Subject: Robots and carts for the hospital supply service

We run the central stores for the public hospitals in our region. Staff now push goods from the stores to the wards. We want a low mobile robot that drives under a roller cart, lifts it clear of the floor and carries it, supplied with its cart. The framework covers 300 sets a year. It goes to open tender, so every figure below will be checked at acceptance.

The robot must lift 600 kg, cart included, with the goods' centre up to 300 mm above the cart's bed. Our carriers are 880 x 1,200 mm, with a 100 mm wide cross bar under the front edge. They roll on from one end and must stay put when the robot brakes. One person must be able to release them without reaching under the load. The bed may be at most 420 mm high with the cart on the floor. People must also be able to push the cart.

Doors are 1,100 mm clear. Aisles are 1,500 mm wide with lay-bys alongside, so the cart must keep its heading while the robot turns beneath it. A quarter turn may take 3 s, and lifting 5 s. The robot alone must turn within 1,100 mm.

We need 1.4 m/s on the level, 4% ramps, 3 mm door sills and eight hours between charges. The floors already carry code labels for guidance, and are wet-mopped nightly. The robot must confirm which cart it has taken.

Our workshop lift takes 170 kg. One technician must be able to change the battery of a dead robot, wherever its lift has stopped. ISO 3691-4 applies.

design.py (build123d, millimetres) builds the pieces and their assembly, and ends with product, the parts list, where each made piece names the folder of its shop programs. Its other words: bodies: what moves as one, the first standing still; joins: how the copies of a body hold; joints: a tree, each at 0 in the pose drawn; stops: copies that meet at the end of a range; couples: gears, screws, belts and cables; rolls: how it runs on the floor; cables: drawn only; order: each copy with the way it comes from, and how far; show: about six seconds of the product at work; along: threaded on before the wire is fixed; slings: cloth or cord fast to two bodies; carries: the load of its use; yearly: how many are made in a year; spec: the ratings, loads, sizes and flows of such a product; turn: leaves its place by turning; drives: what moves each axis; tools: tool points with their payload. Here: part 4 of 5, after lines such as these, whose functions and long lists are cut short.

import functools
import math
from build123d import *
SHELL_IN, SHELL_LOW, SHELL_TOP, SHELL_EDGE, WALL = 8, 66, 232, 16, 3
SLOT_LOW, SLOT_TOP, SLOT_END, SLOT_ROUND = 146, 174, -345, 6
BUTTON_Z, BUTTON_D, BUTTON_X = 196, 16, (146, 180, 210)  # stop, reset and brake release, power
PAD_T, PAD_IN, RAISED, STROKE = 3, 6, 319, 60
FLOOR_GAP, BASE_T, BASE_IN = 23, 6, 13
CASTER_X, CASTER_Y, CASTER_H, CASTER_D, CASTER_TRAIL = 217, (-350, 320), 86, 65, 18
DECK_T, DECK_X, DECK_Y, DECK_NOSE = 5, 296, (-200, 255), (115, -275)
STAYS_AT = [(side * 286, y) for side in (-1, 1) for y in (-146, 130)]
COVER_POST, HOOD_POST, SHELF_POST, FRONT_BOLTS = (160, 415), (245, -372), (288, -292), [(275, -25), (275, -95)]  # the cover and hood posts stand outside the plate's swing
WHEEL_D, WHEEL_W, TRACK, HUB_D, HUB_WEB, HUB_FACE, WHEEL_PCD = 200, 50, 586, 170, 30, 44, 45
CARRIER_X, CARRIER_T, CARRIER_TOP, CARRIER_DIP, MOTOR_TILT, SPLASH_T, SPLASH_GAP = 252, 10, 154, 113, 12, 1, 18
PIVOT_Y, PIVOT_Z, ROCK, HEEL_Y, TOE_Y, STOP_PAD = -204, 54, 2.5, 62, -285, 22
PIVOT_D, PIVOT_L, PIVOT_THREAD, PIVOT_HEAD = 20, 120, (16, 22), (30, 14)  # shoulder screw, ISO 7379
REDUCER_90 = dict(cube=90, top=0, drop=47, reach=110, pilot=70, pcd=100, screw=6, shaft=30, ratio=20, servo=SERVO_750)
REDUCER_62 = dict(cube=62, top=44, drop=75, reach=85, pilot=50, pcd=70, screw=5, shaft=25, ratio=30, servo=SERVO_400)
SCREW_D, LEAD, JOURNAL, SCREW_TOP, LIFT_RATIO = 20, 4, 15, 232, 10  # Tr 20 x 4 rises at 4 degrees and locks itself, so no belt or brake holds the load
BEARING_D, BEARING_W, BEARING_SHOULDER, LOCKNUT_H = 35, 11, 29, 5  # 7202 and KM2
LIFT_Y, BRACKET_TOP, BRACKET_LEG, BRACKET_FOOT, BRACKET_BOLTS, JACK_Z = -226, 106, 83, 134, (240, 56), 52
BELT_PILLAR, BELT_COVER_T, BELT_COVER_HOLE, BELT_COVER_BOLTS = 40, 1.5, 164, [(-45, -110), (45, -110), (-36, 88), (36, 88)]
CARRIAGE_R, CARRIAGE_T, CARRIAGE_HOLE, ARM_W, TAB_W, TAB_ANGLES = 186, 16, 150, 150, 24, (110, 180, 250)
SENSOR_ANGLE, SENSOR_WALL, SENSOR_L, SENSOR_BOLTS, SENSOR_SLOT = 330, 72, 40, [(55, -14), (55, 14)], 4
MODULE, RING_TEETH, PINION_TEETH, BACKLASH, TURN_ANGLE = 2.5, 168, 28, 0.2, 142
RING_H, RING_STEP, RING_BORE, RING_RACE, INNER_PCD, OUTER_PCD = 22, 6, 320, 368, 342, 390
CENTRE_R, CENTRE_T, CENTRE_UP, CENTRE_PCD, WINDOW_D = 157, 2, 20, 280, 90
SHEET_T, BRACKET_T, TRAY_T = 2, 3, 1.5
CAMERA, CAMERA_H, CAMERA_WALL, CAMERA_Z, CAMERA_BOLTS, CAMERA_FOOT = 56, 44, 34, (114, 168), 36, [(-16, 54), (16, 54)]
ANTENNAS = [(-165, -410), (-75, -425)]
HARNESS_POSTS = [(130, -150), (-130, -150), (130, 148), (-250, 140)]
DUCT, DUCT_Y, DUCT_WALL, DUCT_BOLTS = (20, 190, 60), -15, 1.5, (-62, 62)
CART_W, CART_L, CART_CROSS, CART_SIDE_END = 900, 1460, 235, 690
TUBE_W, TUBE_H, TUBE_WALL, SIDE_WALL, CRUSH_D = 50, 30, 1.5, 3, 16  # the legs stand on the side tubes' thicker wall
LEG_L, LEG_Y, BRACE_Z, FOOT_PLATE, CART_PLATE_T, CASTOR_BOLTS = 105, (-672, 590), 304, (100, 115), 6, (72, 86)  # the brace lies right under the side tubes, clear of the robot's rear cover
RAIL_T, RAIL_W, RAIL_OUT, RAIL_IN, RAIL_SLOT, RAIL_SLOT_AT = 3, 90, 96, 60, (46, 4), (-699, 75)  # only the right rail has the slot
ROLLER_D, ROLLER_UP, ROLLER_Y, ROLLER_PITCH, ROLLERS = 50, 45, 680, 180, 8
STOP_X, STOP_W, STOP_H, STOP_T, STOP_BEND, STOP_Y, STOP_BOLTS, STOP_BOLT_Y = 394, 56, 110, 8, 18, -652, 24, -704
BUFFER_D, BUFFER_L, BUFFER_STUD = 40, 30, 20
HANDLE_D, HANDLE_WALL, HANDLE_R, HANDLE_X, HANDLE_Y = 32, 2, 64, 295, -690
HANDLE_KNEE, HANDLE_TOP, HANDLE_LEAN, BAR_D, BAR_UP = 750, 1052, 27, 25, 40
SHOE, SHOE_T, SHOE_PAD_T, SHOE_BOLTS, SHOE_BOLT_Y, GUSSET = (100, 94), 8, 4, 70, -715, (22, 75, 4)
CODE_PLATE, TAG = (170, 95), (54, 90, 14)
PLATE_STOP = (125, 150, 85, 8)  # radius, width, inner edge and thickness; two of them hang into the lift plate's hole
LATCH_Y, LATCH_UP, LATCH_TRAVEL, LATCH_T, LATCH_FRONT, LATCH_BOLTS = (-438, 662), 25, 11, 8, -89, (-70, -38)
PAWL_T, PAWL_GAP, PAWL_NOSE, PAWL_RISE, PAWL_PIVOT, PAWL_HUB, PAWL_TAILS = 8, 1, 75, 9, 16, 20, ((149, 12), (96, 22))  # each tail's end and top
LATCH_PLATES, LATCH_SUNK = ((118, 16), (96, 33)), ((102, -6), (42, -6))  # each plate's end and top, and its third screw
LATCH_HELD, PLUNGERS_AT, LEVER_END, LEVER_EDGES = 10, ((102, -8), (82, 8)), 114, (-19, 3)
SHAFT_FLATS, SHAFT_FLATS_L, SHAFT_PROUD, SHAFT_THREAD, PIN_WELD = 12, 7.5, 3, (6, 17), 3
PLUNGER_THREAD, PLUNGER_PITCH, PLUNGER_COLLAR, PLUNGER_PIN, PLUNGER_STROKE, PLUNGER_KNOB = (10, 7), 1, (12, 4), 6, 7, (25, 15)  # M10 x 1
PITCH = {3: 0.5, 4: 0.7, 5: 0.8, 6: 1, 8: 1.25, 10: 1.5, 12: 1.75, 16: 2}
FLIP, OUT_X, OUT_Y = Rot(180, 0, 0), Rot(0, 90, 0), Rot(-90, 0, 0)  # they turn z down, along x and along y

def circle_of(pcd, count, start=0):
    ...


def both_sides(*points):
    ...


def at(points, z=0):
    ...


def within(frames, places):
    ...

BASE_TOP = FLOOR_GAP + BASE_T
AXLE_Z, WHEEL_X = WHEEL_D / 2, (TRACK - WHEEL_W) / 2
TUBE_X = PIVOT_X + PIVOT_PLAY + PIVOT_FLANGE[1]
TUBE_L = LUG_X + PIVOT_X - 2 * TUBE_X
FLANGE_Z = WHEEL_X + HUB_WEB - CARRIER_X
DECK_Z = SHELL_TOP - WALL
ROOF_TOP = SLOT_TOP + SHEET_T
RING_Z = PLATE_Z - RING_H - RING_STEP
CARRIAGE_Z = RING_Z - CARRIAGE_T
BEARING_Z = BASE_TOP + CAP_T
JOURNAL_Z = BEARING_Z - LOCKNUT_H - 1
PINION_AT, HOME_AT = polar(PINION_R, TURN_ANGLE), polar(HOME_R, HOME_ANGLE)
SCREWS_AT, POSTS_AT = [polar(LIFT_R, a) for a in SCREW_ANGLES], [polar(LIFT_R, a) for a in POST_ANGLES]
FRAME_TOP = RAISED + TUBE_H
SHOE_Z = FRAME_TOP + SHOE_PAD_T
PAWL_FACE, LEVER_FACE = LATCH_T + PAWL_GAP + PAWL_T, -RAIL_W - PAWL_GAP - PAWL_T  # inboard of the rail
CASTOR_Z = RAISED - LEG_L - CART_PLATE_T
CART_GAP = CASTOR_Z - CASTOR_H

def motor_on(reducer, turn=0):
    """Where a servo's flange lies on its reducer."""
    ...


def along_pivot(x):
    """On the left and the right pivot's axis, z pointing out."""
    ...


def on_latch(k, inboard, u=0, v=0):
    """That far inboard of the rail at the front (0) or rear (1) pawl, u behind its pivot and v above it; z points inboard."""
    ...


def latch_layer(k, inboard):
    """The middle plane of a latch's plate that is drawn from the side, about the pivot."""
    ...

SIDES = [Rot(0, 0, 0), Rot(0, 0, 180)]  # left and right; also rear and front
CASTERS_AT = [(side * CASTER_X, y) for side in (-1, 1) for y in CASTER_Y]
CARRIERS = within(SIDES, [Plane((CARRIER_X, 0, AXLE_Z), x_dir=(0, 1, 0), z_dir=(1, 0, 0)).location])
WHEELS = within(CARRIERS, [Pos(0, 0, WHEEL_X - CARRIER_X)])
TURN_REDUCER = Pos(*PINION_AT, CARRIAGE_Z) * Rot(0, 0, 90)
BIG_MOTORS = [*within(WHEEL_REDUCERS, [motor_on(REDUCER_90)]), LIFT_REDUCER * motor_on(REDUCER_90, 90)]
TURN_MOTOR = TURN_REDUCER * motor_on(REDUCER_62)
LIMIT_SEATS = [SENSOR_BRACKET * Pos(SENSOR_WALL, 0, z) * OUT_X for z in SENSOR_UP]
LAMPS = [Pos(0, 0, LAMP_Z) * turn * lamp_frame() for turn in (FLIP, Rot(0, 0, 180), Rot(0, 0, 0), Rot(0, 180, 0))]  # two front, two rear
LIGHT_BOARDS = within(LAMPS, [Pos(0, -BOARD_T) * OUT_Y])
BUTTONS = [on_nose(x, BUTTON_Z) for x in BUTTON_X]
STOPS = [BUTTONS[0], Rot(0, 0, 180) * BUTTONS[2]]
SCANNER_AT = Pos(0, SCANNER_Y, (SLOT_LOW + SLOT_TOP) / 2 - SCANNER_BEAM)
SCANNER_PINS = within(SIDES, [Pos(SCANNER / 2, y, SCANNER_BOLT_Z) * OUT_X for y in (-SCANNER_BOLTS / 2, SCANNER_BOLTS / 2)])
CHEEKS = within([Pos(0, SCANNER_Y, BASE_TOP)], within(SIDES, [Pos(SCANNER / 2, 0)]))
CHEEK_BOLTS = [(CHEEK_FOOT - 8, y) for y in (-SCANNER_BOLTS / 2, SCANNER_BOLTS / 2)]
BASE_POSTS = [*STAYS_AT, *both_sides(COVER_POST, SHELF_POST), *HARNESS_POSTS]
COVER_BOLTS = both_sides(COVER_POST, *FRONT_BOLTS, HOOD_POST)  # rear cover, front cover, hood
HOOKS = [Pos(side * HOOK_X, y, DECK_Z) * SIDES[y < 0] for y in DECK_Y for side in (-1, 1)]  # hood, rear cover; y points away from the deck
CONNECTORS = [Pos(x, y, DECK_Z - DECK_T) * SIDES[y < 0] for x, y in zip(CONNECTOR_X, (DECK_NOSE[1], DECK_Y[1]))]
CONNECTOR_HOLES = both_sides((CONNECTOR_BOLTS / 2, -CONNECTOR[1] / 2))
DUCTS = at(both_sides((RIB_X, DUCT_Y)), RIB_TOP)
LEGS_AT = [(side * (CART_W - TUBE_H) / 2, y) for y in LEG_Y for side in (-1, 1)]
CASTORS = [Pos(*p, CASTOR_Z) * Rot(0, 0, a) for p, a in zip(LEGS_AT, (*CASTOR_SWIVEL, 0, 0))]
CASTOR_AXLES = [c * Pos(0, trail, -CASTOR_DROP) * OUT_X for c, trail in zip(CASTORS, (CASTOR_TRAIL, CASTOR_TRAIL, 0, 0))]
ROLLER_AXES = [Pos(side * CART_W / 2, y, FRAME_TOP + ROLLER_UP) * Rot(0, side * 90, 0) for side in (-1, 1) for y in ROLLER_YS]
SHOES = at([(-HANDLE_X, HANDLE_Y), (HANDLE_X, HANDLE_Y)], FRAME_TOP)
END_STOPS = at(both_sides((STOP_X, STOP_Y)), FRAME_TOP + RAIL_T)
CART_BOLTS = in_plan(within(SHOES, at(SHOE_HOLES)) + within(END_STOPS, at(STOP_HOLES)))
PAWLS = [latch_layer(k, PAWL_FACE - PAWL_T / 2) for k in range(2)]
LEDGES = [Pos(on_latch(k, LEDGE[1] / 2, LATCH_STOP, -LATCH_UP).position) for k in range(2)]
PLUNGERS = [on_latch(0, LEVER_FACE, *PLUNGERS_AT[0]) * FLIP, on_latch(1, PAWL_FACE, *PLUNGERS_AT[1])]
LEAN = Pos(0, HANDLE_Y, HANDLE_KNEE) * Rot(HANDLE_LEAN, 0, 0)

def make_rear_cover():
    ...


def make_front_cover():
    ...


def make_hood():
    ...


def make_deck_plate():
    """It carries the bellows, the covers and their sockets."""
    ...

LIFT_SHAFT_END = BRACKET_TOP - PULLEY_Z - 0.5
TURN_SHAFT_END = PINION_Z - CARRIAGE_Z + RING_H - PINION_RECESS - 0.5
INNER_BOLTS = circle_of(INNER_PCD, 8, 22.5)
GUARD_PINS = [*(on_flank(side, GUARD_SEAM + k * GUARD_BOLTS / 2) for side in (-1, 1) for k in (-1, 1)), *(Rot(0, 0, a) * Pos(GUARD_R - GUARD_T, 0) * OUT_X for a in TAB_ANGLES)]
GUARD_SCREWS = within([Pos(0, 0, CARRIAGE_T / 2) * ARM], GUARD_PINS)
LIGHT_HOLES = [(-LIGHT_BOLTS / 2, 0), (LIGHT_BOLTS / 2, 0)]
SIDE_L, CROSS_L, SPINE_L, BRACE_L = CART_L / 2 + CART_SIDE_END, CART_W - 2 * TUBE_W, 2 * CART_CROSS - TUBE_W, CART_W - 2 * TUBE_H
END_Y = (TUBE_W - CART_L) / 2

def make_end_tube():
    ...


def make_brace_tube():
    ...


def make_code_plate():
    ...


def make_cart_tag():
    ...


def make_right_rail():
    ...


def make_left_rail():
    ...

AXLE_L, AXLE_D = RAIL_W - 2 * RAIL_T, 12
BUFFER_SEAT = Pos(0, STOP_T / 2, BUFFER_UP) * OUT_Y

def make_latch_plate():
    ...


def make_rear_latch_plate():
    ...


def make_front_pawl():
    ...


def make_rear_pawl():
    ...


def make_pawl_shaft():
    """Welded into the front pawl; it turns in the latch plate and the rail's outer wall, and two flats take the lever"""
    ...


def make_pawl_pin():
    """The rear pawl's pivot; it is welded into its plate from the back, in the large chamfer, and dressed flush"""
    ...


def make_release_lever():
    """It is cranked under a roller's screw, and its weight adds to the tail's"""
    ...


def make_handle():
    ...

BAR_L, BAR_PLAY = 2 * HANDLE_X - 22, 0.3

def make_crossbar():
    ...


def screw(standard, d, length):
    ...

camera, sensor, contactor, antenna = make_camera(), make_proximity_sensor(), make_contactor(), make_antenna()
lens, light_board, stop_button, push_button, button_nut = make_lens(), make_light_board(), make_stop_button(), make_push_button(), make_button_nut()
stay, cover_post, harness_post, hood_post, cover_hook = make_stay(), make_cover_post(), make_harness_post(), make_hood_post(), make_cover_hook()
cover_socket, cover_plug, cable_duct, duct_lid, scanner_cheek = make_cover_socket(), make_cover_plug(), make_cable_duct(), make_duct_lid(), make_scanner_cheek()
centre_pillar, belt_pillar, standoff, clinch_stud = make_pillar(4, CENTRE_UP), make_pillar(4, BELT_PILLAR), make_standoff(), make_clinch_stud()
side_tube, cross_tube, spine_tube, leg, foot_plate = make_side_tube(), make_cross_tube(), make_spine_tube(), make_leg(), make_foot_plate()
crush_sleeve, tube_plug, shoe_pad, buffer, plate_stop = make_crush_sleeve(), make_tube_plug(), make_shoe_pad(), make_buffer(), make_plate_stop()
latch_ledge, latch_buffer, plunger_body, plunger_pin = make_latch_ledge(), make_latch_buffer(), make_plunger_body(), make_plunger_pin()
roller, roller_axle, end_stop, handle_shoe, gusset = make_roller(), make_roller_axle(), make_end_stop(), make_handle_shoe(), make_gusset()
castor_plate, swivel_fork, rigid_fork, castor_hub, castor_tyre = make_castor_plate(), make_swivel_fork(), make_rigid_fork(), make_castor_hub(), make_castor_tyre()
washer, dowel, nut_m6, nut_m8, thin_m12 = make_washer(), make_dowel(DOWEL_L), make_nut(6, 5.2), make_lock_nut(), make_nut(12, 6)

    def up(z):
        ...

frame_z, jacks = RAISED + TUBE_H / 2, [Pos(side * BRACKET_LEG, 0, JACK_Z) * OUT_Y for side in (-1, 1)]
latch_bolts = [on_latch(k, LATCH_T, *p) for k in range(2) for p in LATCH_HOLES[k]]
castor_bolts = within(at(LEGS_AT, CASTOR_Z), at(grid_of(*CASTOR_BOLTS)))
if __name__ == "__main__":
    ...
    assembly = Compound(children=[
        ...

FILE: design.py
        *[p * scanner_cheek for p in CHEEKS],  # Scanner cheek
        *[SCANNER_AT * p * up(BRACKET_T) * screw("ISO4762", 5, 10) for p in SCANNER_PINS],  # Scanner screw
        *[p * screw("ISO4762", 5, 10) for p in within(CHEEKS, at(CHEEK_BOLTS, BRACKET_T))],  # Cheek screw
        *[p * antenna for p in at(ANTENNAS, ROOF_TOP)],  # Antenna
        *[p * cable_duct for p in DUCTS],  # Cable duct
        *[p * screw("ISO7380", 4, 8) for p in within(DUCTS, at([(0, y) for y in DUCT_BOLTS], DUCT_WALL))],  # Duct screw
        *[p * up(DUCT[2]) * duct_lid for p in DUCTS],  # Duct lid

        *[p * screw("ISO4026", 5, 16) for p in at(BASE_POSTS, FLOOR_GAP + 16)],  # Post stud
        *[p * stay for p in at(STAYS_AT, BASE_TOP)],  # Stay
        *[p * cover_post for p in at(both_sides(COVER_POST), BASE_TOP)],  # Cover post
        *[p * harness_post for p in at(both_sides(SHELF_POST) + HARNESS_POSTS, BASE_TOP)],  # Harness post
        *[p * screw("ISO7380", 5, 10) for p in at(both_sides(SHELF_POST), ROOF_TOP)],  # Roof screw
        *[p * clinch_stud for p in at(both_sides(HOOD_POST), SLOT_TOP)],  # Roof stud
        *[p * hood_post for p in at(both_sides(HOOD_POST), ROOF_TOP)],  # Hood post
        up(DECK_Z - DECK_T) * make_deck_plate(),  # Deck plate-1
        *[p * screw("ISO10642", 5, 16) for p in at(STAYS_AT, DECK_Z)],  # Deck screw
        *[p * cover_socket for p in CONNECTORS],  # Cover socket
        *[p * screw("ISO10642", 4, 12) for p in within(CONNECTORS, at(CONNECTOR_HOLES, DECK_T))],  # Socket screw
        *[p * cover_plug for p in CONNECTORS],  # Cover plug
        *[p * cover_hook for p in HOOKS],  # Cover hook
        Pos() * make_rear_cover(),  # Rear cover-1
        Pos() * make_front_cover(),  # Front cover-1
        Pos() * make_hood(),  # Hood-1
        *[p * screw("flanged", 5, 12) for p in at(COVER_BOLTS, SHELL_TOP)],  # Cover screw
        *[p * lens for p in LAMPS],  # Lens
        *[p * light_board for p in LIGHT_BOARDS],  # Light board
        *[p * FLIP * screw("ISO7045", 3, 8) for p in within(LIGHT_BOARDS, at(LIGHT_HOLES))],  # Light screw
        *[p * stop_button for p in STOPS],  # Stop button
        BUTTONS[1] * push_button,  # Reset button-1
        BUTTONS[2] * push_button,  # Power button-1
        *[p * up(-WALL - 4.1) * button_nut for p in BUTTONS + STOPS[1:]],  # Button nut

        Pos(0, END_Y, frame_z) * make_end_tube(),  # End tube-1
        *[Pos(side * (CART_W - TUBE_W) / 2, CART_SIDE_END - SIDE_L / 2, frame_z) * Rot(0, 90 - side * 90, 0) * Rot(0, 0, 90) * side_tube for side in (-1, 1)],  # Side tube
        *[Pos(0, y, frame_z) * cross_tube for y in (-CART_CROSS, CART_CROSS)],  # Cross tube
        *[Pos(0, y, frame_z) * Rot(0, 0, 90) * spine_tube for y in (0, -2 * CART_CROSS)],  # Spine tube
        *[p * OUT_X * leg for p in at(LEGS_AT, RAISED - LEG_L / 2)],  # Leg
        Pos(0, LEG_Y[1], BRACE_Z) * make_brace_tube(),  # Brace tube-1
        *[p * crush_sleeve for p in at(CART_BOLTS, RAISED)],  # Crush sleeve
        *[Pos(side * (CART_W - TUBE_W) / 2, CART_SIDE_END, frame_z) * OUT_Y * tube_plug for side in (-1, 1)],  # Tube plug
        *[p * foot_plate for p in at(LEGS_AT, CASTOR_Z)],  # Foot plate
        up(RAISED - RAIL_T) * make_code_plate(),  # Code plate-1
        *[p * up(RAISED - PLATE_STOP[3]) * plate_stop for p in SIDES],  # Plate stop
        Pos(-(TUBE_W + TAG[0]) / 2 - 3, 0, RAISED) * make_cart_tag(),  # Cart tag-1
        Pos(-CART_W / 2, 0, FRAME_TOP) * make_right_rail(),  # Right rail-1
        Pos(CART_W / 2, 0, FRAME_TOP) * make_left_rail(),  # Left rail-1
        *[p * up(RAIL_T + 2.1 - RAIL_W) * roller for p in ROLLER_AXES],  # Roller
        *[p * up(RAIL_T - RAIL_W) * roller_axle for p in ROLLER_AXES],  # Roller axle
        *[p * screw("ISO7380", 8, 16) for p in ROLLER_AXES],  # Roller screw
        *[p * up(-RAIL_W) * FLIP * screw("ISO4017", 8, 16) for p in ROLLER_AXES],  # Roller bolt
        *[p * end_stop for p in END_STOPS],  # End stop
        *[p * BUFFER_SEAT * buffer for p in END_STOPS],  # Buffer
        *[p * BUFFER_SEAT * up(-STOP_T) * FLIP * nut_m8 for p in END_STOPS],  # Buffer nut
        latch_layer(0, LATCH_T / 2) * make_latch_plate(),  # Latch plate-1
        latch_layer(1, LATCH_T / 2) * make_rear_latch_plate(),  # Rear latch plate-1
        *[p * latch_ledge for p in LEDGES],  # Latch ledge
        *[p * latch_buffer for p in LEDGES],  # Latch buffer
        *[p * up(-LATCH_T) * FLIP * screw("ISO4762", 6, 14) for p in LEDGES],  # Ledge screw
        *[on_latch(k, LATCH_T, u) * screw("ISO4762", 8, 25) for k in range(2) for u in LATCH_BOLTS],  # Latch screw
        *[on_latch(k, LATCH_T, *LATCH_SUNK[k]) * screw("ISO10642", 8, 25) for k in range(2)],  # Sunk latch screw
        *[p * up(-LATCH_T - RAIL_T) * FLIP * nut_m8 for p in latch_bolts],  # Latch nut
        PAWLS[0] * make_front_pawl(),  # Front pawl-1
        PAWLS[1] * make_rear_pawl(),  # Rear pawl-1
        latch_layer(0, PAWL_FACE + SHAFT_PROUD) * make_pawl_shaft(),  # Pawl shaft-1
        on_latch(1, 0) * make_pawl_pin(),  # Pawl pin-1
        latch_layer(0, LEVER_FACE + PAWL_T / 2) * make_release_lever(),  # Release lever-1
        *[p * plunger_body for p in PLUNGERS],  # Plunger body
        *[p * plunger_pin for p in PLUNGERS],  # Plunger pin
        *[p * shoe_pad for p in SHOES],  # Shoe pad
        *[p * up(SHOE_PAD_T) * handle_shoe for p in SHOES],  # Handle shoe
        Pos(0, HANDLE_Y, SHOE_Z + SHOE_T) * make_handle(),  # Handle-1
        LEAN * Pos(BAR_PLAY, 0, BAR_UP) * make_crossbar(),  # Crossbar-1
        *[p * Rot(0, 0, a) * Pos(HANDLE_D / 2, 0, SHOE_PAD_T + SHOE_T) * Rot(90, 0, 0) * gusset for p in SHOES for a in (0, 90, 180)],  # Gusset
        *[p * FLIP * screw("ISO4017", 8, 55) for p in at(CART_BOLTS, RAISED)],  # Cart bolt
        *[p * nut_m8 for p in at(CART_BOLTS[:4], SHOE_Z + SHOE_T) + at(CART_BOLTS[4:], FRAME_TOP + RAIL_T + STOP_T)],  # Cart nut
        *[p * castor_plate for p in at(LEGS_AT, CASTOR_Z)],  # Castor plate
        *[p * swivel_fork for p in CASTORS[:2]],  # Swivel fork
        *[p * rigid_fork for p in CASTORS[2:]],  # Rigid fork
        *[p * castor_hub for p in CASTOR_AXLES],  # Castor hub
        *[p * castor_tyre for p in CASTOR_AXLES],  # Castor tyre
        *[p * up(-CART_PLATE_T) * FLIP * screw("ISO4017", 8, 25) for p in castor_bolts],  # Castor bolt
        *[p * up(CART_PLATE_T) * nut_m8 for p in castor_bolts],  # Castor nut
    ])


# ---------------------------------------------------------------- the product's lists
def n(name, first, last=None):
    """Copies' names: the first so many, or from first to last."""
    return [f"{name}-{k}" for k in (range(1, first + 1) if last is None else range(first, last + 1))]


def share(name, each, k):
    """The copies of the k-th like unit, counted from 0."""
    return n(name, k * each + 1, (k + 1) * each)


def one(*names, k=0):
    return [f"{name}-{k + 1}" for name in names]


def point(place, x=0, y=0, z=0):
    return [round(v, 3) + 0 for v in (place * Pos(x, y, z)).position]


def way(place, sign=1):
    return [round(sign * v, 5) + 0 for v in Plane(place).z_dir]


def made(material, finish, *names, **more):
    return {name: {"folder": name.lower().replace(" ", "_"), "material": material, "finish": finish, **more} for name in names}


def bought(unit, finish, parts, **more):
    """A bought unit's parts, each with its grams."""
    return {name: {"bought": unit, "finish": finish, "grams": grams, **more} for name, grams in parts.items()}


def standard(size, finish, *names, **more):
    return {name: {"bought": size, "finish": finish, **more} for name in names}


def threads(d, depth, places, pitch=None, male=False):
    return [{"male": male, "d": d, "pitch": pitch or PITCH[d], "from": point(p), "to": point(p, z=-depth)} for p in places]


def reducer_threads(size):
    servo = size["servo"]
    inlet = within([motor_on(size)], within(at(circle_of(servo["pcd"], 4, 45)), [FLIP]))
    return threads(size["screw"], 12, at(circle_of(size["pcd"], 4, 45))) + threads(servo["screw"], 14, inlet)


def pillar_threads(d, height):
    return threads(d, d + 2, [Pos()], male=True) + threads(d, 2 * d, [Pos(0, 0, height)])


S355, S235, AL, AL_SHEET, TURNING = "structural steel S355", "mild steel S235", "aluminium 6061-T6", "aluminium 5052-H32", "free-cutting steel 11SMnPb30"
BLACK, ZINC, GREY_BLUE, WHITE, DARK = "black paint", "zinc steel", "#666a96 paint", "#e4e3dc paint", "blackened steel"
SERVO = "brushless servo motor 48 V 750 W 2.39 Nm 3000 rpm 19 A, 80 mm flange, with 24 V spring brake 2.4 Nm rated for emergency stops of 800 J, and safety encoder SIL 2 / PL d: absolute, with sine and cosine tracks of 1 Vpp"
TURN_SERVO = "brushless servo motor 48 V 400 W 1.27 Nm 3000 rpm 11 A, 60 mm flange, with 24 V spring brake and 17-bit absolute encoder"
WHEEL_GEAR = "right-angle planetary reducer 90 mm, 20:1, sealed flange output on two tapered roller bearings"
LIFT_GEAR = "right-angle planetary reducer 90 mm, 10:1, sealed 22 mm keyed shaft"
TURN_GEAR = "right-angle planetary reducer 62 mm, 30:1, sealed 20 mm keyed shaft"
LEAD_SCREW = "lead screw Tr 20 x 4, rolled, with flanged bronze nut, greased, ends machined"
SLEWING = "four-point ball slewing ring, sealed, 168 hardened outer teeth of module 2.5"
CASTER = "low twin-wheel swivel caster 65 mm, 300 kg"
CASTOR = "industrial castor 125 mm, 165 high, 250 kg, polyurethane tread; the swivel kind has a brake and a centring spring that turns it in line when lifted"
ROLLER = "plastic conveyor roller 50 x 80 on ball bearings, axle tapped M8"
PLUNGER = "spring-loaded mini index plunger M10 x 1 with rest position, hardened 6 mm pin, 7 mm stroke"
SENSOR = "inductive proximity sensor M12 x 1, 24 V, PNP, 3 mm range on all metals"
COVER_CONNECTOR = "blind-mate drawer connector, 16 poles, 30 V 3 A, floating socket"
DUCTING = "cable duct 20 x 60 with snap-on lid, 190 long"
SENSOR_THREAD = threads(12, SENSOR_L - 6, [Pos()], 1, True)
BUTTON_THREAD = threads(BUTTON_D, 14, [Pos()], 1, True)

PIECES = {
    **made(S355, BLACK, "Base plate", "Long rib", "Cross rib", "Outrigger", "Pivot boss", "Pivot lug", "Carrier", "Caster shelf", "Pivot tube"),
    **made(S235, BLACK, "Caster seat", "Well collar"),
    **made("steel DC01", BLACK, "Skirt", "Rear skirt", "Wheel housing", "Pinion guard", "Splash plate"),
    **made(S235, ZINC, "Lift bracket", "Bearing cap", "Port bracket", "Scanner cheek"),
    **made("hardened shaft steel", "steel", "Guide post"),
    **made(TURNING, ZINC, "End washer"),
    **made(AL, "aluminium", "Stay", "Cover post", "Harness post", "Hood post", "Lift base", "Lift sleeve", "Stop tube"),
    **made(AL, "black anodised aluminium", "Carriage"),
    **made(AL, "#18181b paint", "Wheel hub", "Lift plate"),
    **made("rubber NBR", "#1c1c1e rubber", "Tyre"),
    **made("phosphor bronze", "bronze", "Guide bush"),
    **made("alloy steel 42CrMo4", DARK, "Pinion"),
    **made("rubber NBR", "#26262a rubber", "Top pad"),
    **made(AL_SHEET, BLACK, "Centre cover", "Deck plate", "Tunnel wall", "Left tunnel floor", "Right tunnel floor", "Tunnel roof"),
    **made(AL_SHEET, "aluminium", "Camera bracket", "Sensor bracket"),
    **made("galvanised steel DX51D", ZINC, "Battery tray"),
    **made("acrylic", "clear", "Camera window", "Floor window"),
    **made("acrylic", "#9cc8ff plastic", "Lens"),
    **made("ABS", GREY_BLUE, "Rear cover", "Front cover"),
    **made("ABS", "#17142c paint", "Hood"),
    **made("ABS", "black plastic", "Cover hook"),
    **made("FR4", "green plastic", "Distribution board", "Panel board", "Light board"),
    **made(S235, WHITE, "End tube", "Side tube", "Cross tube", "Spine tube", "Leg", "Brace tube", "Foot plate", "Code plate", "Right rail", "Left rail",
           "Handle", "Crossbar", "Gusset", "Crush sleeve", "Shoe pad", "Plate stop"),
    **made(S355, WHITE, "End stop", "Handle shoe", "Latch plate", "Rear latch plate", "Latch ledge", "Front pawl", "Rear pawl", "Pawl shaft", "Pawl pin", "Release lever"),
    **made("galvanised steel DX51D", ZINC, "Belt cover"),

    **bought("pressure-sensitive safety edge 44 x 13, self-adhesive, 8k2 end resistor", "#1a1a1e rubber", {"Bumper": 560}, material="rubber EPDM"),
    **bought(CASTER, ZINC, {"Caster plate": 480, "Caster fork": 380}),
    **bought(CASTER, "dark grey plastic", {"Caster wheel": 190}),
    **bought("flanged plain bearing 20 x 23 x 21.5, steel-backed PTFE", "bronze", {"Pivot bush": 18}),
    **bought("shoulder screw ISO 7379, 20 x 120, M16", DARK, {"Pivot screw": 395}, threads=threads(*PIVOT_THREAD, [Pos()], male=True)),
    **bought("polyurethane bump stop 20 x 8, 95 Shore A, on an M6 stud", "#c8781e rubber", {"Heel buffer": 8}, threads=threads(6, BASE_T, [Pos()], male=True)),
    **bought("pleated bellows of polyurethane-coated cloth, 15 to 75 high", "#1a1a1e fabric", {"Bellows": 150}, material="fabric"),
    **bought(COVER_CONNECTOR, "black plastic", {"Cover socket": 25}, threads=threads(4, 8, at(CONNECTOR_HOLES))),
    **bought(COVER_CONNECTOR + "; its plug", "black plastic", {"Cover plug": 25}, material="ABS"),
    **bought(DUCTING, "grey plastic", {"Cable duct": 60, "Duct lid": 12}, material="PVC"),
    **bought(SERVO, BLACK, {"Servo stator": 1700, "Servo brake": 700, "Servo encoder": 130}),
    **bought(SERVO, "steel", {"Servo rotor": 770}),
    **bought(TURN_SERVO, BLACK, {"Turn stator": 900, "Turn brake": 400, "Turn encoder": 90}),
    **bought(TURN_SERVO, "steel", {"Turn rotor": 410}),
    **bought(WHEEL_GEAR, "aluminium", {"Wheel reducer": 2200}, threads=reducer_threads(REDUCER_90)),
    **bought(WHEEL_GEAR, "steel", {"Wheel reducer input": 550}),
    **bought(WHEEL_GEAR, DARK, {"Wheel reducer output": 1200}, threads=threads(6, 13, at(circle_of(WHEEL_PCD, 6, -MOTOR_TILT), FLANGE_Z))),
    **bought(LIFT_GEAR, "aluminium", {"Lift reducer": 1950}, threads=reducer_threads(REDUCER_90)),
    **bought(LIFT_GEAR, "steel", {"Lift reducer input": 550}),
    **bought(LIFT_GEAR, "steel", {"Lift reducer output": 850}, threads=threads(6, 17, [Pos(0, 0, LIFT_SHAFT_END)])),
    **bought(TURN_GEAR, "aluminium", {"Turn reducer": 1000}, threads=reducer_threads(REDUCER_62)),
    **bought(TURN_GEAR, "steel", {"Turn reducer input": 260}),
    **bought(TURN_GEAR, "steel", {"Turn reducer output": 440}, threads=threads(6, 17, [Pos(0, 0, TURN_SHAFT_END)])),
    **bought(LEAD_SCREW, "steel", {"Lead screw": 360}, threads=threads(JOURNAL, BEARING_Z - JOURNAL_Z + 1, [FLIP], 1, True)),
    **bought(LEAD_SCREW, "bronze", {"Lead nut": 440}),
    **bought("angular-contact ball bearing 7202 B, 15 x 35 x 11, sealed", "steel", {"Bearing inner ring": 16, "Bearing outer ring": 29}),
    **bought("bearing locknut KM2, M15 x 1", DARK, {"Locknut": 10}, threads=threads(JOURNAL, LOCKNUT_H, [FLIP], 1)),
    **bought("timing pulley HTD 5M, 40 teeth, for 25 mm belt, keyed bore 15", "aluminium", {"Screw pulley": 225}),
    **bought("timing pulley HTD 5M, 40 teeth, for 25 mm belt, keyed bore 22", "aluminium", {"Motor pulley": 205}),
    **bought("timing belt HTD 1025-5M-25, polyurethane on steel cords", "black rubber", {"Lift belt": 120}, material="TPU"),
    **bought(SLEWING, "steel", {"Slewing inner ring": 4400}, threads=threads(6, 14, within(at(INNER_BOLTS), [FLIP]))),
    **bought(SLEWING, DARK, {"Slewing gear": 5200}, threads=threads(8, RING_H - 3, at(circle_of(OUTER_PCD, 12), RING_H))),
    **bought(SENSOR, "nickel", {"Limit sensor": 25, "Home sensor": 25}, threads=SENSOR_THREAD),
    **bought("code-reading camera with ring lamp, 24 V 4 W", BLACK, {"Camera": 190},
             threads=threads(4, 9, [Pos(x, CAMERA_WALL, 0) * OUT_Y for x in (-CAMERA_BOLTS / 2, CAMERA_BOLTS / 2)])),
    **bought("safety laser scanner 270 degrees 5 m, 80 x 80 x 95, switchable warning and protective fields, two safe outputs and a warning output, 24 V 6 W", "#101014 plastic", {"Scanner": 800}, threads=threads(5, 9, SCANNER_PINS)),
    **bought("LiFePO4 slide-in battery pack 48 V 36 Ah 80 A, with protection board (BMS), thermistors, main contactor, switch input and a fused charge input that is dead until docked", "#2b4a7a paint", {"Battery": 15000}),
    **bought("docking charge port 60 V 30 A with CAN pins", "black plastic", {"Charge port": 160}),
    **bought("four-axis servo drive 48 V, 20 A rated and 55 A peak an axis, two-channel ramp-stop input (SS1) and safe torque off, two sine and cosine encoder loop-throughs, four 24 V brake outputs on a supply of their own, inrush limiter and braking resistor", "aluminium", {"Servo drive": 1500}),
    **bought("fanless control computer 24 V 20 W with CAN, RS-485, USB, Wi-Fi and Ethernet, two ports of it with 24 V for cameras", "dark grey paint", {"Computer": 600}),
    **bought("safety controller 24 V 5 W, two safe sine and cosine speed inputs with limit and ramp monitoring (SLS, SS1-r), six safe outputs and two force-guided relays 6 A, with off-delay", "#e8c21a plastic", {"Safety controller": 420}),
    **bought("DC-DC converter 48 V to 24 V 10 A", "aluminium", {"Converter": 290}),
    **bought("fuse panel 58 V with a 70 A MIDI and a 10 A blade fuse, a minus bar and M6 studs", "black plastic", {"Fuse panel": 200}),
    **bought("inertial sensor, six axes, 5 V", "#b8281e paint", {"Inertial sensor": 30}),
    **bought("boxed speaker 8 ohm 3 W", "black plastic", {"Speaker": 60}),
    **bought("DC contactor 48 V 100 A with mirror contact, coil 24 V 3 W", "black plastic", {"Contactor": 150}),
    **bought("Wi-Fi antenna 2.4 and 5 GHz, self-adhesive", "black plastic", {"Antenna": 15}),
    **bought("emergency stop button 16 mm, two break contacts 24 V 1 A", "#d42020 plastic", {"Stop button": 22}, threads=BUTTON_THREAD),
    **bought("lit push button 16 mm, orange, 24 V 1 A", "#ff8a5c plastic", {"Reset button": 14}, threads=BUTTON_THREAD),
    **bought("lit latching push button 16 mm, blue, 24 V 1 A", "#cfe2ff plastic", {"Power button": 14}, threads=BUTTON_THREAD),
    **bought("panel ring nut M16 x 1", "nickel", {"Button nut": 4}, threads=threads(BUTTON_D, 4, [FLIP], 1)),
    **bought("hexagon spacer M4 x 40, male and female", "brass", {"Belt pillar": 14}, threads=pillar_threads(4, BELT_PILLAR)),
    **bought("hexagon spacer M4 x 20, male and female", "brass", {"Centre pillar": 7}, threads=pillar_threads(4, CENTRE_UP)),
    **bought("flanged button head screw M5 x 12 with locking patch", DARK, {"Cover screw": 3}, threads=threads(5, 12, [Pos()], male=True)),
    **bought("push-in cable grommet for an 8 mm hole and a 4 mm lead", "black rubber", {"Grommet": 1}, material="rubber EPDM"),
    **bought(ROLLER, "#2446b0 plastic", {"Roller": 110}),
    **bought(ROLLER, ZINC, {"Roller axle": 70}, threads=threads(8, 16, [Pos(0, 0, AXLE_L), FLIP])),
    **bought("cellular polyurethane buffer 40 x 30 on an M8 stud", "#2446b0 rubber", {"Buffer": 45}, threads=threads(8, BUFFER_STUD, [Pos()], male=True)),
    **bought("steel-capped polyurethane buffer 25 x 20, 80 Shore A, 3 kN at 8 mm, tapped M6", "#d8d4c0 rubber", {"Latch buffer": 25}, threads=threads(6, 7, [FLIP])),
    **bought(PLUNGER, ZINC, {"Plunger body": 8}, threads=threads(*PLUNGER_THREAD, [Pos()], PLUNGER_PITCH, True)),
    **bought(PLUNGER, "black plastic", {"Plunger pin": 17}),
    **bought("passive RFID tag for mounting on metal, self-adhesive", "white plastic", {"Cart tag": 60}),
    **bought("ribbed plug for 50 x 30 x 3 tube", "white plastic", {"Tube plug": 9}, material="LDPE"),
    **bought(CASTOR, ZINC, {"Castor plate": 600, "Swivel fork": 900, "Rigid fork": 550, "Castor hub": 280}),
    **bought(CASTOR, "#f59a1e plastic", {"Castor tyre": 300}),

    # Screws without a lock nut or patch are set with medium threadlocker, and so are the bearings' locknuts; those in acrylic are not.
    **standard("ISO4762 M4x8", DARK, "Port screw"),
    **standard("ISO4762 M4x10", DARK, "Camera screw"),
    **standard("ISO4762 M5x8", DARK, "Tunnel screw", "Tray screw"),
    **standard("ISO4762 M5x10", DARK, "Stand screw", "Battery screw", "Unit screw", "Scanner screw", "Cheek screw"),
    **standard("ISO4762 M5x12", DARK, "Port bracket screw"),
    **standard("ISO4762 M5x16", DARK, "Turn servo screw"),
    **standard("ISO4762 M6x10", DARK, "Caster screw"),
    **standard("ISO4762 M6x14", DARK, "Bracket screw", "Foot screw", "Ledge screw"),
    **standard("ISO4762 M6x16", DARK, "Lift reducer screw"),
    **standard("ISO4762 M6x20", DARK, "Servo screw", "Nut screw", "Bush screw", "Reducer screw"),
    **standard("ISO4762 M8x25", ZINC, "Latch screw"),
    **standard("ISO10642 M4x12", DARK, "Socket screw"),
    **standard("ISO10642 M5x16", DARK, "Deck screw"),
    **standard("ISO10642 M5x25", DARK, "Turn reducer screw"),
    **standard("ISO10642 M6x20", DARK, "End screw", "Cap screw", "Guide post screw"),
    **standard("ISO10642 M6x25", DARK, "Wheel screw", "Sleeve screw", "Ring screw"),
    **standard("ISO10642 M8x25", DARK, "Plate screw"),
    **standard("ISO10642 M8x25", ZINC, "Sunk latch screw"),
    **standard("ISO7380 M4x8", DARK, "Centre screw", "Guard screw", "Belt cover screw", "Duct screw"),
    **standard("ISO7380 M5x10", DARK, "Roof screw"),
    **standard("STANDOFF M3x8", ZINC, "Board standoff"),
    **standard("CLINCH M5", ZINC, "Tray nut"),
    **standard("STUD M5x12", ZINC, "Roof stud"),
    **standard("ISO7045 M3x6", ZINC, "Board screw"),
    **standard("ISO7045 M3x8", ZINC, "Light screw"),
    **standard("ISO4026 M5x16", DARK, "Post stud"),
    **standard("ISO4017 M6x25", ZINC, "Jack screw"),
    **standard("ISO4032 M6", ZINC, "Jack nut"),
    **standard("ISO4035 M12x1", "nickel", "Limit sensor nut", "Home sensor nut"),
    **standard("ISO7089 M6", ZINC, "Bracket washer"),
    **standard("ISO2338 6x16", "steel", "Dowel"),
    **standard("ISO7380 M8x16", ZINC, "Roller screw"),
    **standard("ISO4017 M8x16", ZINC, "Roller bolt"),
    **standard("ISO4017 M8x55", ZINC, "Cart bolt"),
    **standard("ISO4017 M8x25", ZINC, "Castor bolt"),
    **standard("ISO7040 M8", ZINC, "Cart nut", "Castor nut", "Buffer nut", "Latch nut")}
PIECES["Carriage"]["threads"] = threads(12, CARRIAGE_T, [Pos(*HOME_AT, CARRIAGE_T)], 1)
PIECES["Release lever"]["threads"], PIECES["Rear pawl"]["threads"] = (threads(PLUNGER_THREAD[0], PAWL_T, [Pos(*p, PAWL_T / 2)], PLUNGER_PITCH) for p in PLUNGERS_AT)

SIDE_NAMES = ("left", "right")
CASTER_NAMES = [f"{end} {side} caster" for side in ("right", "left") for end in ("front", "rear")]
SERVO_PARTS = ("Servo stator", "Servo rotor", "Servo brake", "Servo encoder")
TURN_PARTS = ("Turn stator", "Turn rotor", "Turn brake", "Turn encoder")
CART_FRAME = [*one("End tube", "Brace tube", "Code plate", "Right rail", "Left rail"), *n("Side tube", 2), *n("Cross tube", 2), *n("Spine tube", 2), *n("Leg", 4), *n("Foot plate", 4),
              *n("Crush sleeve", 8), *n("Tube plug", 2), *n("Shoe pad", 2), *n("Plate stop", 2), "Cart tag-1"]
CART_HANDLE = [*one("Handle", "Crossbar"), *n("Handle shoe", 2), *n("Gusset", 6)]
PAWL_NAMES = ("Front pawl", "Rear pawl")
LATCH_PLATE_NAMES = one("Latch plate", "Rear latch plate")

LATCH_PARTS = [*LATCH_PLATE_NAMES, *n("Latch ledge", 2), *n("Latch buffer", 2), *n("Ledge screw", 2), *n("Latch screw", 4), *n("Sunk latch screw", 2), *n("Latch nut", 6),
               "Pawl pin-1", "End washer-7", "End screw-7"]
SKIRTS = one("Rear skirt", "Skirt")
ROCKER_CASTERS = (2, 0)  # the front left and the front right one
FORKS = n("Swivel fork", 2) + n("Rigid fork", 2)

BODIES = {
    "chassis": ["Base plate-1"],
    **{f"{side} carrier": [*one("Carrier", "Caster shelf", "Pivot tube", "Splash plate", "Wheel reducer", "Servo stator", "Servo brake", "Servo encoder", k=k),
                           *share("Pivot bush", 2, k), *share("Reducer screw", 4, k), *share("Servo screw", 4, k),
                           *one("Caster plate", k=ROCKER_CASTERS[k]), *share("Caster screw", 4, ROCKER_CASTERS[k])] for k, side in enumerate(SIDE_NAMES)},
    **{f"{side} wheel": [*one("Wheel hub", "Tyre", "Wheel reducer output", k=k), *share("Wheel screw", 6, k)] for k, side in enumerate(SIDE_NAMES)},
    **{f"{side} rotor": one("Servo rotor", "Wheel reducer input", k=k) for k, side in enumerate(SIDE_NAMES)},
    **{f"{name} fork": one("Caster fork", k=k) for k, name in enumerate(CASTER_NAMES)},
    **{f"{name} wheels": share("Caster wheel", 2, k) for k, name in enumerate(CASTER_NAMES)},
    **{f"screw {k + 1}": [*one("Lead screw", "Screw pulley", "Locknut", k=k), *share("Bearing inner ring", 2, k)] for k in range(3)},
    "lift pulley": [*one("Lift reducer output", "Motor pulley"), "End washer-4", "End screw-4"],
    "lift rotor": ["Servo rotor-3", "Lift reducer input-1"],
    "carriage": [*one("Carriage", "Slewing inner ring", "Turn reducer", "Turn stator", "Turn brake", "Turn encoder", "Home sensor", "Home sensor nut", "Centre cover", "Camera window"),
                 *n("Lead nut", 3), *n("Lift sleeve", 6), *n("Nut screw", 18), *n("Guide bush", 3), *n("Bush screw", 12), *n("Sleeve screw", 18), *n("Dowel", 2),
                 *n("Ring screw", 8), *n("Turn reducer screw", 4), *n("Turn servo screw", 4), *n("Centre pillar", 3), *n("Centre screw", 3),
                 "Pinion guard-1", *n("Guard screw", len(GUARD_PINS)), "Bellows-1"],
    "pinion": [*one("Pinion", "Turn reducer output"), "End washer-5", "End screw-5"],
    "turn rotor": one("Turn rotor", "Turn reducer input"),
    "plate": [*one("Lift plate", "Slewing gear", "Top pad"), *n("Plate screw", 12), *n("Dowel", 3, 4)],
    "cart": [*CART_FRAME, *CART_HANDLE, *n("Roller axle", 16), *n("Roller screw", 16), *n("Roller bolt", 16), *n("End stop", 2), *n("Cart bolt", 8), *n("Cart nut", 8),
             *n("Buffer", 2), *n("Buffer nut", 2), *LATCH_PARTS, *n("Castor plate", 4), *FORKS[2:], *n("Castor bolt", 16), *n("Castor nut", 16)],
    "front pawl": [*one("Front pawl", "Pawl shaft", "Release lever", "Plunger body"), "End washer-6", "End screw-6"],
    "rear pawl": ["Rear pawl-1", "Plunger body-2"],
    **{f"{name.lower()} plunger": one("Plunger pin", k=k) for k, name in enumerate(PAWL_NAMES)},
    **{f"cart fork {k + 1}": [FORKS[k]] for k in range(2)},
    **{f"cart wheel {k + 1}": one("Castor hub", "Castor tyre", k=k) for k in range(4)},
    **{f"cart roller {k + 1}": one("Roller", k=k) for k in range(2 * ROLLERS)}}


def hinge(name, on, moves, place, **more):
    return {"name": name, "type": "hinge", "on": on, "moves": moves, "at": point(place), "axis": way(place), **more}


def slide(name, on, moves, place, low, high, **more):
    return {"name": name, "type": "slide", "on": on, "moves": moves, "at": point(place), "axis": [0, 0, 1], "range": [low, high], **more}


JOINTS = [
    *[hinge(f"{side} suspension", "chassis", f"{side} carrier", Pos(p.position) * OUT_X, range=[-ROCK, ROCK], holds_by="load")  # the floor and the robot's weight set it
      for side, p in zip(SIDE_NAMES, along_pivot(TUBE_X + TUBE_L / 2))],
    *[hinge(f"{side} wheel", f"{side} carrier", f"{side} wheel", Pos((1 - 2 * k) * TRACK / 2, 0, AXLE_Z) * OUT_X) for k, side in enumerate(SIDE_NAMES)],
    *[hinge(f"{side} rotor", f"{side} carrier", f"{side} rotor", BIG_MOTORS[k]) for k, side in enumerate(SIDE_NAMES)],
    *[hinge(f"{name} swivel", f"{SIDE_NAMES[x < 0]} carrier" if y < 0 else "chassis", f"{name} fork", Pos(x, y, CASTER_H - 15)) for name, (x, y) in zip(CASTER_NAMES, CASTERS_AT)],
    *[hinge(f"{name} roll", f"{name} fork", f"{name} wheels", Pos(x, y + CASTER_TRAIL, CASTER_D / 2) * OUT_X) for name, (x, y) in zip(CASTER_NAMES, CASTERS_AT)],
    slide("lift", "chassis", "carriage", Pos(0, 0, CARRIAGE_Z), -STROKE, 0),
    *[hinge(f"screw {k + 1}", "chassis", f"screw {k + 1}", Pos(*p, BEARING_Z + BEARING_W)) for k, p in enumerate(SCREWS_AT)],
    hinge("lift pulley", "chassis", "lift pulley", Pos(0, LIFT_Y, BRACKET_TOP)),
    hinge("lift rotor", "chassis", "lift rotor", BIG_MOTORS[2]),
    hinge("turn", "carriage", "plate", Pos(0, 0, RING_Z + 14)),
    hinge("pinion", "carriage", "pinion", TURN_REDUCER),
    hinge("turn rotor", "carriage", "turn rotor", TURN_MOTOR),
    slide("cart", "plate", "cart", Pos(0, 0, RAISED), 0, STROKE - CART_GAP, loose=True),  # the cart only lies on the pad; it is no joint
    *[hinge(name.lower(), "cart", name.lower(), p, range=[0, LATCH_TRAVEL]) for name, p in zip(PAWL_NAMES, PAWLS)],
    *[{"name": f"{name.lower()} plunger", "type": "slide", "on": name.lower(), "moves": f"{name.lower()} plunger", "at": point(PLUNGERS[k]), "axis": way(PLUNGERS[k], -1),
       "range": [0, PLUNGER_STROKE], "after": {name.lower(): LATCH_HELD}, "holds_by": one("Plunger body", "Plunger pin", k=k)} for k, name in enumerate(PAWL_NAMES)],
    *[hinge(f"cart swivel {k + 1}", "cart", f"cart fork {k + 1}", CASTORS[k] * Pos(0, 0, -14)) for k in range(2)],
    *[hinge(f"cart wheel {k + 1}", f"cart fork {k + 1}" if k < 2 else "cart", f"cart wheel {k + 1}", axle) for k, axle in enumerate(CASTOR_AXLES)],
    *[hinge(f"cart roller {k + 1}", "cart", f"cart roller {k + 1}", axis * Pos(0, 0, -RAIL_W / 2)) for k, axis in enumerate(ROLLER_AXES)]]

COUPLES = [
    *[{"follows": f"{side} rotor", "drive": f"{side} wheel", "ratio": REDUCER_90["ratio"] * (1 - 2 * k), "unit": True,
       "between": one("Wheel reducer input", "Wheel reducer output", k=k)} for k, side in enumerate(SIDE_NAMES)],
    *[{"follows": f"screw {k + 1}", "drive": "lift", "ratio": -360 / LEAD, "unit": True, "between": one("Lead screw", "Lead nut", k=k)} for k in range(3)],
    {"follows": "lift pulley", "drive": "screw 2", "between": ["Motor pulley-1", "Screw pulley-2"], "belt": "Lift belt-1"},
    {"follows": "lift rotor", "drive": "lift pulley", "ratio": LIFT_RATIO, "unit": True, "between": one("Lift reducer input", "Lift reducer output")},
    {"follows": "pinion", "drive": "turn", "ratio": -RING_TEETH / PINION_TEETH, "between": one("Pinion", "Slewing gear")},
    {"follows": "turn rotor", "drive": "pinion", "ratio": REDUCER_62["ratio"], "unit": True, "between": one("Turn reducer input", "Turn reducer output")}]

JOINS = [
    # MAG fillet welds, in a fixture
    *[[c, "Base plate-1", "weld"] for name in ("Long rib", "Cross rib", "Outrigger", "Pivot boss", "Pivot lug", "Caster seat", "Wheel housing") for c in n(name, 2)],
    *[[c, "Base plate-1", "weld"] for c in SKIRTS + n("Well collar", 4)],
    *[[a, b, "weld"] for a in n("Cross rib", 2) for b in n("Long rib", 2)],
    *[[*one(a, b, k=k), "weld"] for k in range(2) for a, b in (("Caster seat", "Long rib"), ("Outrigger", "Long rib"), ("Pivot boss", "Long rib"), ("Pivot lug", "Outrigger"),
                                                             ("Pivot tube", "Carrier"), ("Caster shelf", "Carrier"))],
    *[[c, "End tube-1", "weld"] for c in n("Side tube", 2) + n("Crush sleeve", 8) + n("Shoe pad", 2) + ["Spine tube-2"]],
    *[[a, b, "weld"] for a in n("Cross tube", 2) for b in n("Side tube", 2) + ["Spine tube-1"]],
    ["Spine tube-2", "Cross tube-1", "weld"], ["Code plate-1", "Spine tube-1", "weld"], *[[c, "Spine tube-1", "weld"] for c in n("Plate stop", 2)], ["Right rail-1", "Side tube-1", "weld"], ["Left rail-1", "Side tube-2", "weld"],
    *[[f"Leg-{k + 1}", c, "weld"] for k in range(4) for c in (f"Side tube-{k % 2 + 1}", f"Foot plate-{k + 1}")],
    *[["Brace tube-1", c, "weld"] for c in n("Leg", 3, 4)],
    *[["Handle-1", c, "weld"] for c in n("Handle shoe", 2) + ["Crossbar-1"]],
    *[[c, f"Handle shoe-{k + 1}", "weld"] for k in range(2) for c in share("Gusset", 3, k)],
    *[[ledge, plate, "weld"] for ledge, plate in zip(n("Latch ledge", 2), LATCH_PLATE_NAMES)],
    ["Pawl shaft-1", "Front pawl-1", "weld"], ["Pawl pin-1", "Rear latch plate-1", "weld"],
    # TIG tacks
    *[[c, "Tunnel wall-1", "weld"] for c in one("Left tunnel floor", "Right tunnel floor", "Tunnel roof")],
    *[[*one("Tyre", "Wheel hub", k=k), "overmould"] for k in range(2)],
    *[[bumper, strip, "glue"] for bumper, strip in zip(n("Bumper", 2), SKIRTS)],
    *[[lens, cover, "glue"] for lens, cover in zip(n("Lens", 4), ["Hood-1"] * 2 + ["Rear cover-1"] * 2)],
    *[[c, "Tunnel roof-1", "glue"] for c in n("Antenna", 2)],
    *[[c, "Battery tray-1", "press"] for c in n("Tray nut", 2)],
    *[[grommet, strip, "press"] for grommet, strip in zip(n("Grommet", 2), SKIRTS)],
    *[[c, cover, "glue"] for k, cover in enumerate(one("Hood", "Rear cover")) for c in share("Cover hook", 2, k) + one("Cover plug", k=k)],
    *[[c, "Tunnel roof-1", "press"] for c in n("Board standoff", 8) + n("Roof stud", 2)],
    *[[c, f"Pivot tube-{k + 1}", "press"] for k in range(2) for c in share("Pivot bush", 2, k)],
    *[[*one("Guide post", k=k), "Lift base-1", "press"] for k in range(3)],
    ["Bellows-1", "Pinion guard-1", "glue"], ["Bellows-1", "Deck plate-1", "glue"], ["Floor window-1", "Base plate-1", "glue"], ["Cart tag-1", "Code plate-1", "glue"],
    ["Camera window-1", "Centre cover-1", "glue"], ["Top pad-1", "Lift plate-1", "glue"],
    *[[*one("Tube plug", "Side tube", k=k), "press"] for k in range(2)],
    # The dowels are m6 in H7, a light press; each is also shut in at both ends.
    *[[dowel, seat, "press"] for dowel, seat in zip(n("Dowel", 4), ["Slewing inner ring-1"] * 2 + ["Slewing gear-1"] * 2)]]

UP, DOWN, FRONT, REAR, LEFT, RIGHT = [0, 0, 1], [0, 0, -1], [0, -1, 0], [0, 1, 0], [1, 0, 0], [-1, 0, 0]


def put(copies, side=None, travel=60):
    return {"put": copies, "from": side, "travel": travel} if side else {"put": copies}


def each(copies, side, travel=60):
    return [put([c], side, travel) for c in copies]


def group(name, steps, **entry):
    """Built on the bench, then brought in."""
    return [{"group": name, "steps": steps}, {"put": [f"@{name}"], **entry}]


def servo_steps(parts, screws, place):
    return [put(parts, way(place, -1), 60), put(screws, way(place, -1), 190)]


def drive_unit(k):
    out, inboard, s = way(CARRIERS[k]), way(CARRIERS[k], -1), 1 - 2 * k
    inner, outer = share("Pivot bush", 2, k)
    return [*group(f"{SIDE_NAMES[k]} drive unit", [
        put(one("Carrier", k=k)), put(one("Pivot tube", k=k), inboard, 40), put(one("Caster shelf", k=k), DOWN), put([inner], inboard, 30), put([outer], out, 30),
        put(one("Wheel reducer", "Wheel reducer input", "Wheel reducer output", k=k), inboard, 90), put(one("Splash plate", k=k), out), put(share("Reducer screw", 4, k), out),
        *servo_steps(one(*SERVO_PARTS, k=k), share("Servo screw", 4, k), BIG_MOTORS[k])],
        path=[[0, 0, 45], [-6 * s, 0, 0], [0, 0, 25], [-45 * s, 0, 0], [0, 0, 180]]), put(one("Pivot screw", k=k), out, 180)]


def screw_unit(k):
    (low_in, high_in), (low_out, high_out) = share("Bearing inner ring", 2, k), share("Bearing outer ring", 2, k)
    return [*from_above(f"lift screw {k + 1}", [put(one("Lead screw", "Lead nut", k=k)), put(one("Lift sleeve", k=k), UP, 90), put(share("Nut screw", 6, k), DOWN, 170),
                                                put(one("Screw pulley", k=k), DOWN, 80)], 60),
            put([high_in, high_out], DOWN), put([low_in, low_out], DOWN), put(one("Locknut", k=k), DOWN), put(one("Bearing cap", k=k), DOWN), put(share("Cap screw", 4, k), DOWN)]


def from_above(name, steps, travel=260):
    return group(name, steps, **{"from": UP, "travel": travel})


def lamp_steps(k, side):
    inward = way(LIGHT_BOARDS[k], -1)
    return [put(one("Lens", k=k), side, 40), put(one("Light board", k=k), inward, 30), put(share("Light screw", 2, k), inward, 30)]


def cover_fittings(k):
    return put(share("Cover hook", 2, k) + one("Cover plug", k=k), DOWN, 30)


def latch_steps(k):
    inboard, s = way(on_latch(k, 0)), 1 - 2 * k
    return [*group(f"latch {k + 1}", [put([LATCH_PLATE_NAMES[k]]), *([put(["Pawl pin-1"], inboard, 20)] if k else []), put(one("Latch ledge", k=k), DOWN, 20),
                                      put(one("Latch buffer", k=k), inboard, 30), put(one("Ledge screw", k=k), DOWN, 20)], **{"from": inboard, "travel": 30}),
            put(share("Latch screw", 2, k) + one("Sunk latch screw", k=k), inboard, 30), {"put": share("Latch nut", 3, k), "path": [[18 * s, 0, 0], [0, 0, 90]]}]


def pawl_steps():
    return [*group("front pawl", [put(["Front pawl-1"]), put(["Pawl shaft-1"], LEFT, 20)], **{"from": RIGHT, "travel": 130}),
            put(["Release lever-1"], LEFT, 20), put(["End washer-6"], LEFT, 20), put(["End screw-6"], LEFT, 30),
            put(["Rear pawl-1"], LEFT, 20), put(["End washer-7"], LEFT, 20), put(["End screw-7"], LEFT, 30),
            *[put(one("Plunger body", "Plunger pin", k=k), LEFT, 20) for k in range(2)]]


def button_steps(button, nut, place):
    return [put([button], way(place)), put([nut], way(place, -1), 40)]


ACROSS = way(LEAN * OUT_Y)
BAR_IN = {"put": ["Crossbar-1"], "path": [[-7, 0, 0], [60 * v for v in ACROSS]],  # swung in between the handle's legs
          "turn": {"at": point(LEAN, HANDLE_X - HANDLE_D / 2, 0, BAR_UP + BAR_D / 2), "axis": ACROSS, "angle": 18}}
ORDER = [
    put(["Base plate-1"]), put(n("Long rib", 2), UP), put(n("Cross rib", 2), UP), put(n("Outrigger", 2), UP), put(n("Pivot boss", 2) + n("Pivot lug", 2), UP),
    put(n("Well collar", 4), UP, 90), put(n("Caster seat", 2), UP, 90), put(n("Wheel housing", 2), UP), put(SKIRTS, UP, 220), put(["Floor window-1"], UP),
    put(n("Heel buffer", 2), UP), *drive_unit(0), *drive_unit(1),
    *[put(one("Caster plate", "Caster fork", k=k) + share("Caster wheel", 2, k), DOWN, 110) for k in range(4)], put(n("Caster screw", 16), DOWN, 110),
    *[step for k in range(2) for step in (*group(f"{SIDE_NAMES[k]} wheel", [put(one("Wheel hub", k=k)), {"put": one("Tyre", k=k), "in_place": "poured"}],
                                                **{"from": way(WHEELS[k]), "travel": 80}), put(share("Wheel screw", 6, k), way(WHEELS[k])))],
    *from_above("lift unit", [put(["Lift base-1"]), put(n("Guide post", 3), UP, 30), put(n("Guide post screw", 3), DOWN), put(n("Stop tube", 3), UP, 180),
                              *screw_unit(0), *screw_unit(1), *screw_unit(2)]),
    put(n("Foot screw", 6), UP, 240),
    *from_above("lift drive", [
        put(["Lift bracket-1"]), put(one("Lift reducer", "Lift reducer input", "Lift reducer output"), UP), put(n("Lift reducer screw", 4), DOWN, 80),
        put(["Motor pulley-1"], DOWN, 80), put(["End washer-4"], DOWN), put(["End screw-4"], DOWN)]),
    {"put": ["Lift belt-1"], "in_place": "wound"},  # the endless belt is dropped over the screws and slipped onto the slackened pulley
    put(n("Bracket washer", 4), UP, 200), put(n("Bracket screw", 4), UP, 200),
    put(n("Jack nut", 2), REAR, 20), put(n("Jack screw", 2), REAR, 30),
    put(n("Belt pillar", 4), UP, 240), put(["Belt cover-1"], UP, 200), put(n("Belt cover screw", 4), UP, 200),
    put(n("Cable duct", 2), UP, 200), put(n("Duct screw", 4), UP, 200), put(n("Duct lid", 2), UP, 120),
    put(one("Converter", "Fuse panel", "Inertial sensor", "Speaker"), UP, 240),
    put(n("Contactor", 2), UP, 240),
    put(one("Servo drive", "Computer", "Safety controller"), UP, 240), put(n("Unit screw", 18), UP, 240),
    put(one(*SERVO_PARTS, k=2), LEFT, 60), put(share("Servo screw", 4, 2), LEFT, 190),
    *from_above("camera stand", [put(["Camera bracket-1"]), put(n("Camera", 2), FRONT), put(n("Camera screw", 4), REAR)]),
    *from_above("sensor stand", [put(["Sensor bracket-1"]), put(n("Limit sensor", 2), way(LIMIT_SEATS[0], -1)),
                                 put(n("Limit sensor nut", 2), way(LIMIT_SEATS[0])), put(n("Limit sensor nut", 3, 4), way(LIMIT_SEATS[0], -1))]),
    put(n("Stand screw", 4), UP, 240),
    *from_above("battery tray", [put(["Battery tray-1"]), put(n("Tray nut", 2), DOWN, 20)]), put(n("Tray screw", 4), UP, 240),
    put(n("Post stud", len(BASE_POSTS)), UP, 240), put(n("Stay", 4) + n("Cover post", 2) + n("Harness post", 6), UP, 240),
    *from_above("scanner", [put(["Scanner-1"]), *[put(part, side) for k, side in enumerate((LEFT, RIGHT)) for part in (one("Scanner cheek", k=k), share("Scanner screw", 2, k))]]),
    put(n("Cheek screw", 4), UP, 200),
    *from_above("scanner tunnel", [
        put(["Tunnel wall-1"]), put(one("Left tunnel floor", "Right tunnel floor"), FRONT), put(["Tunnel roof-1"], UP),
        put(n("Board standoff", 8) + n("Roof stud", 2), DOWN, 14), put(n("Hood post", 2) + n("Antenna", 2), UP),
        put(one("Distribution board", "Panel board"), UP), put(n("Board screw", 8), UP, 30)]),
    put(n("Tunnel screw", 2), UP, 200), put(n("Roof screw", 2), UP),
    *[step for k in range(3) for step in from_above(f"guide {k + 1}", [
        put(one("Lift sleeve", k=k + 3)), put(one("Guide bush", k=k), DOWN), put(share("Bush screw", 4, k), DOWN)], 110)],
    put(n("End washer", 3), UP), put(n("End screw", 3), UP),
    *from_above("carriage", [
        put(["Carriage-1"]), put(["Home sensor-1"], DOWN), put(["Home sensor nut-1"], DOWN),
        put(one("Turn reducer", "Turn reducer input", "Turn reducer output"), DOWN), put(n("Turn reducer screw", 4), UP),
        *servo_steps(one(*TURN_PARTS), n("Turn servo screw", 4), TURN_MOTOR),
        *from_above("slewing ring", [put(one("Slewing inner ring", "Slewing gear")), put(n("Dowel", 2), DOWN), put(n("Dowel", 3, 4), UP)], 60), put(n("Ring screw", 8), DOWN),
        put(["Pinion-1"], UP), put(["End washer-5"], UP), put(["End screw-5"], UP),
        put(["Pinion guard-1"], UP), *[put(one("Guard screw", k=k), way(pin)) for k, pin in enumerate(GUARD_SCREWS)]], 150),
    put(n("Sleeve screw", 18), UP), put(n("Centre pillar", 3), UP),
    *from_above("centre cover", [put(["Centre cover-1"]), put(["Camera window-1"], DOWN)], 40), put(n("Centre screw", 3), UP),
    *from_above("deck", [put(["Deck plate-1"]), put(n("Cover socket", 2), DOWN), put(n("Socket screw", 4), UP)], 110), put(n("Deck screw", 4), UP), put(["Bellows-1"], UP, 110),
    put(["Grommet-1"], RIGHT, 20), put(["Grommet-2"], LEFT, 20), put(["Bumper-1"], REAR, 380), put(["Bumper-2"], FRONT, 380),
    # Hood and rear cover slide on level, into their hooks and sockets. Two screws hold each, outside the plate's swing, so they come off a dead robot too.
    put(["Front cover-1"], FRONT, 500),
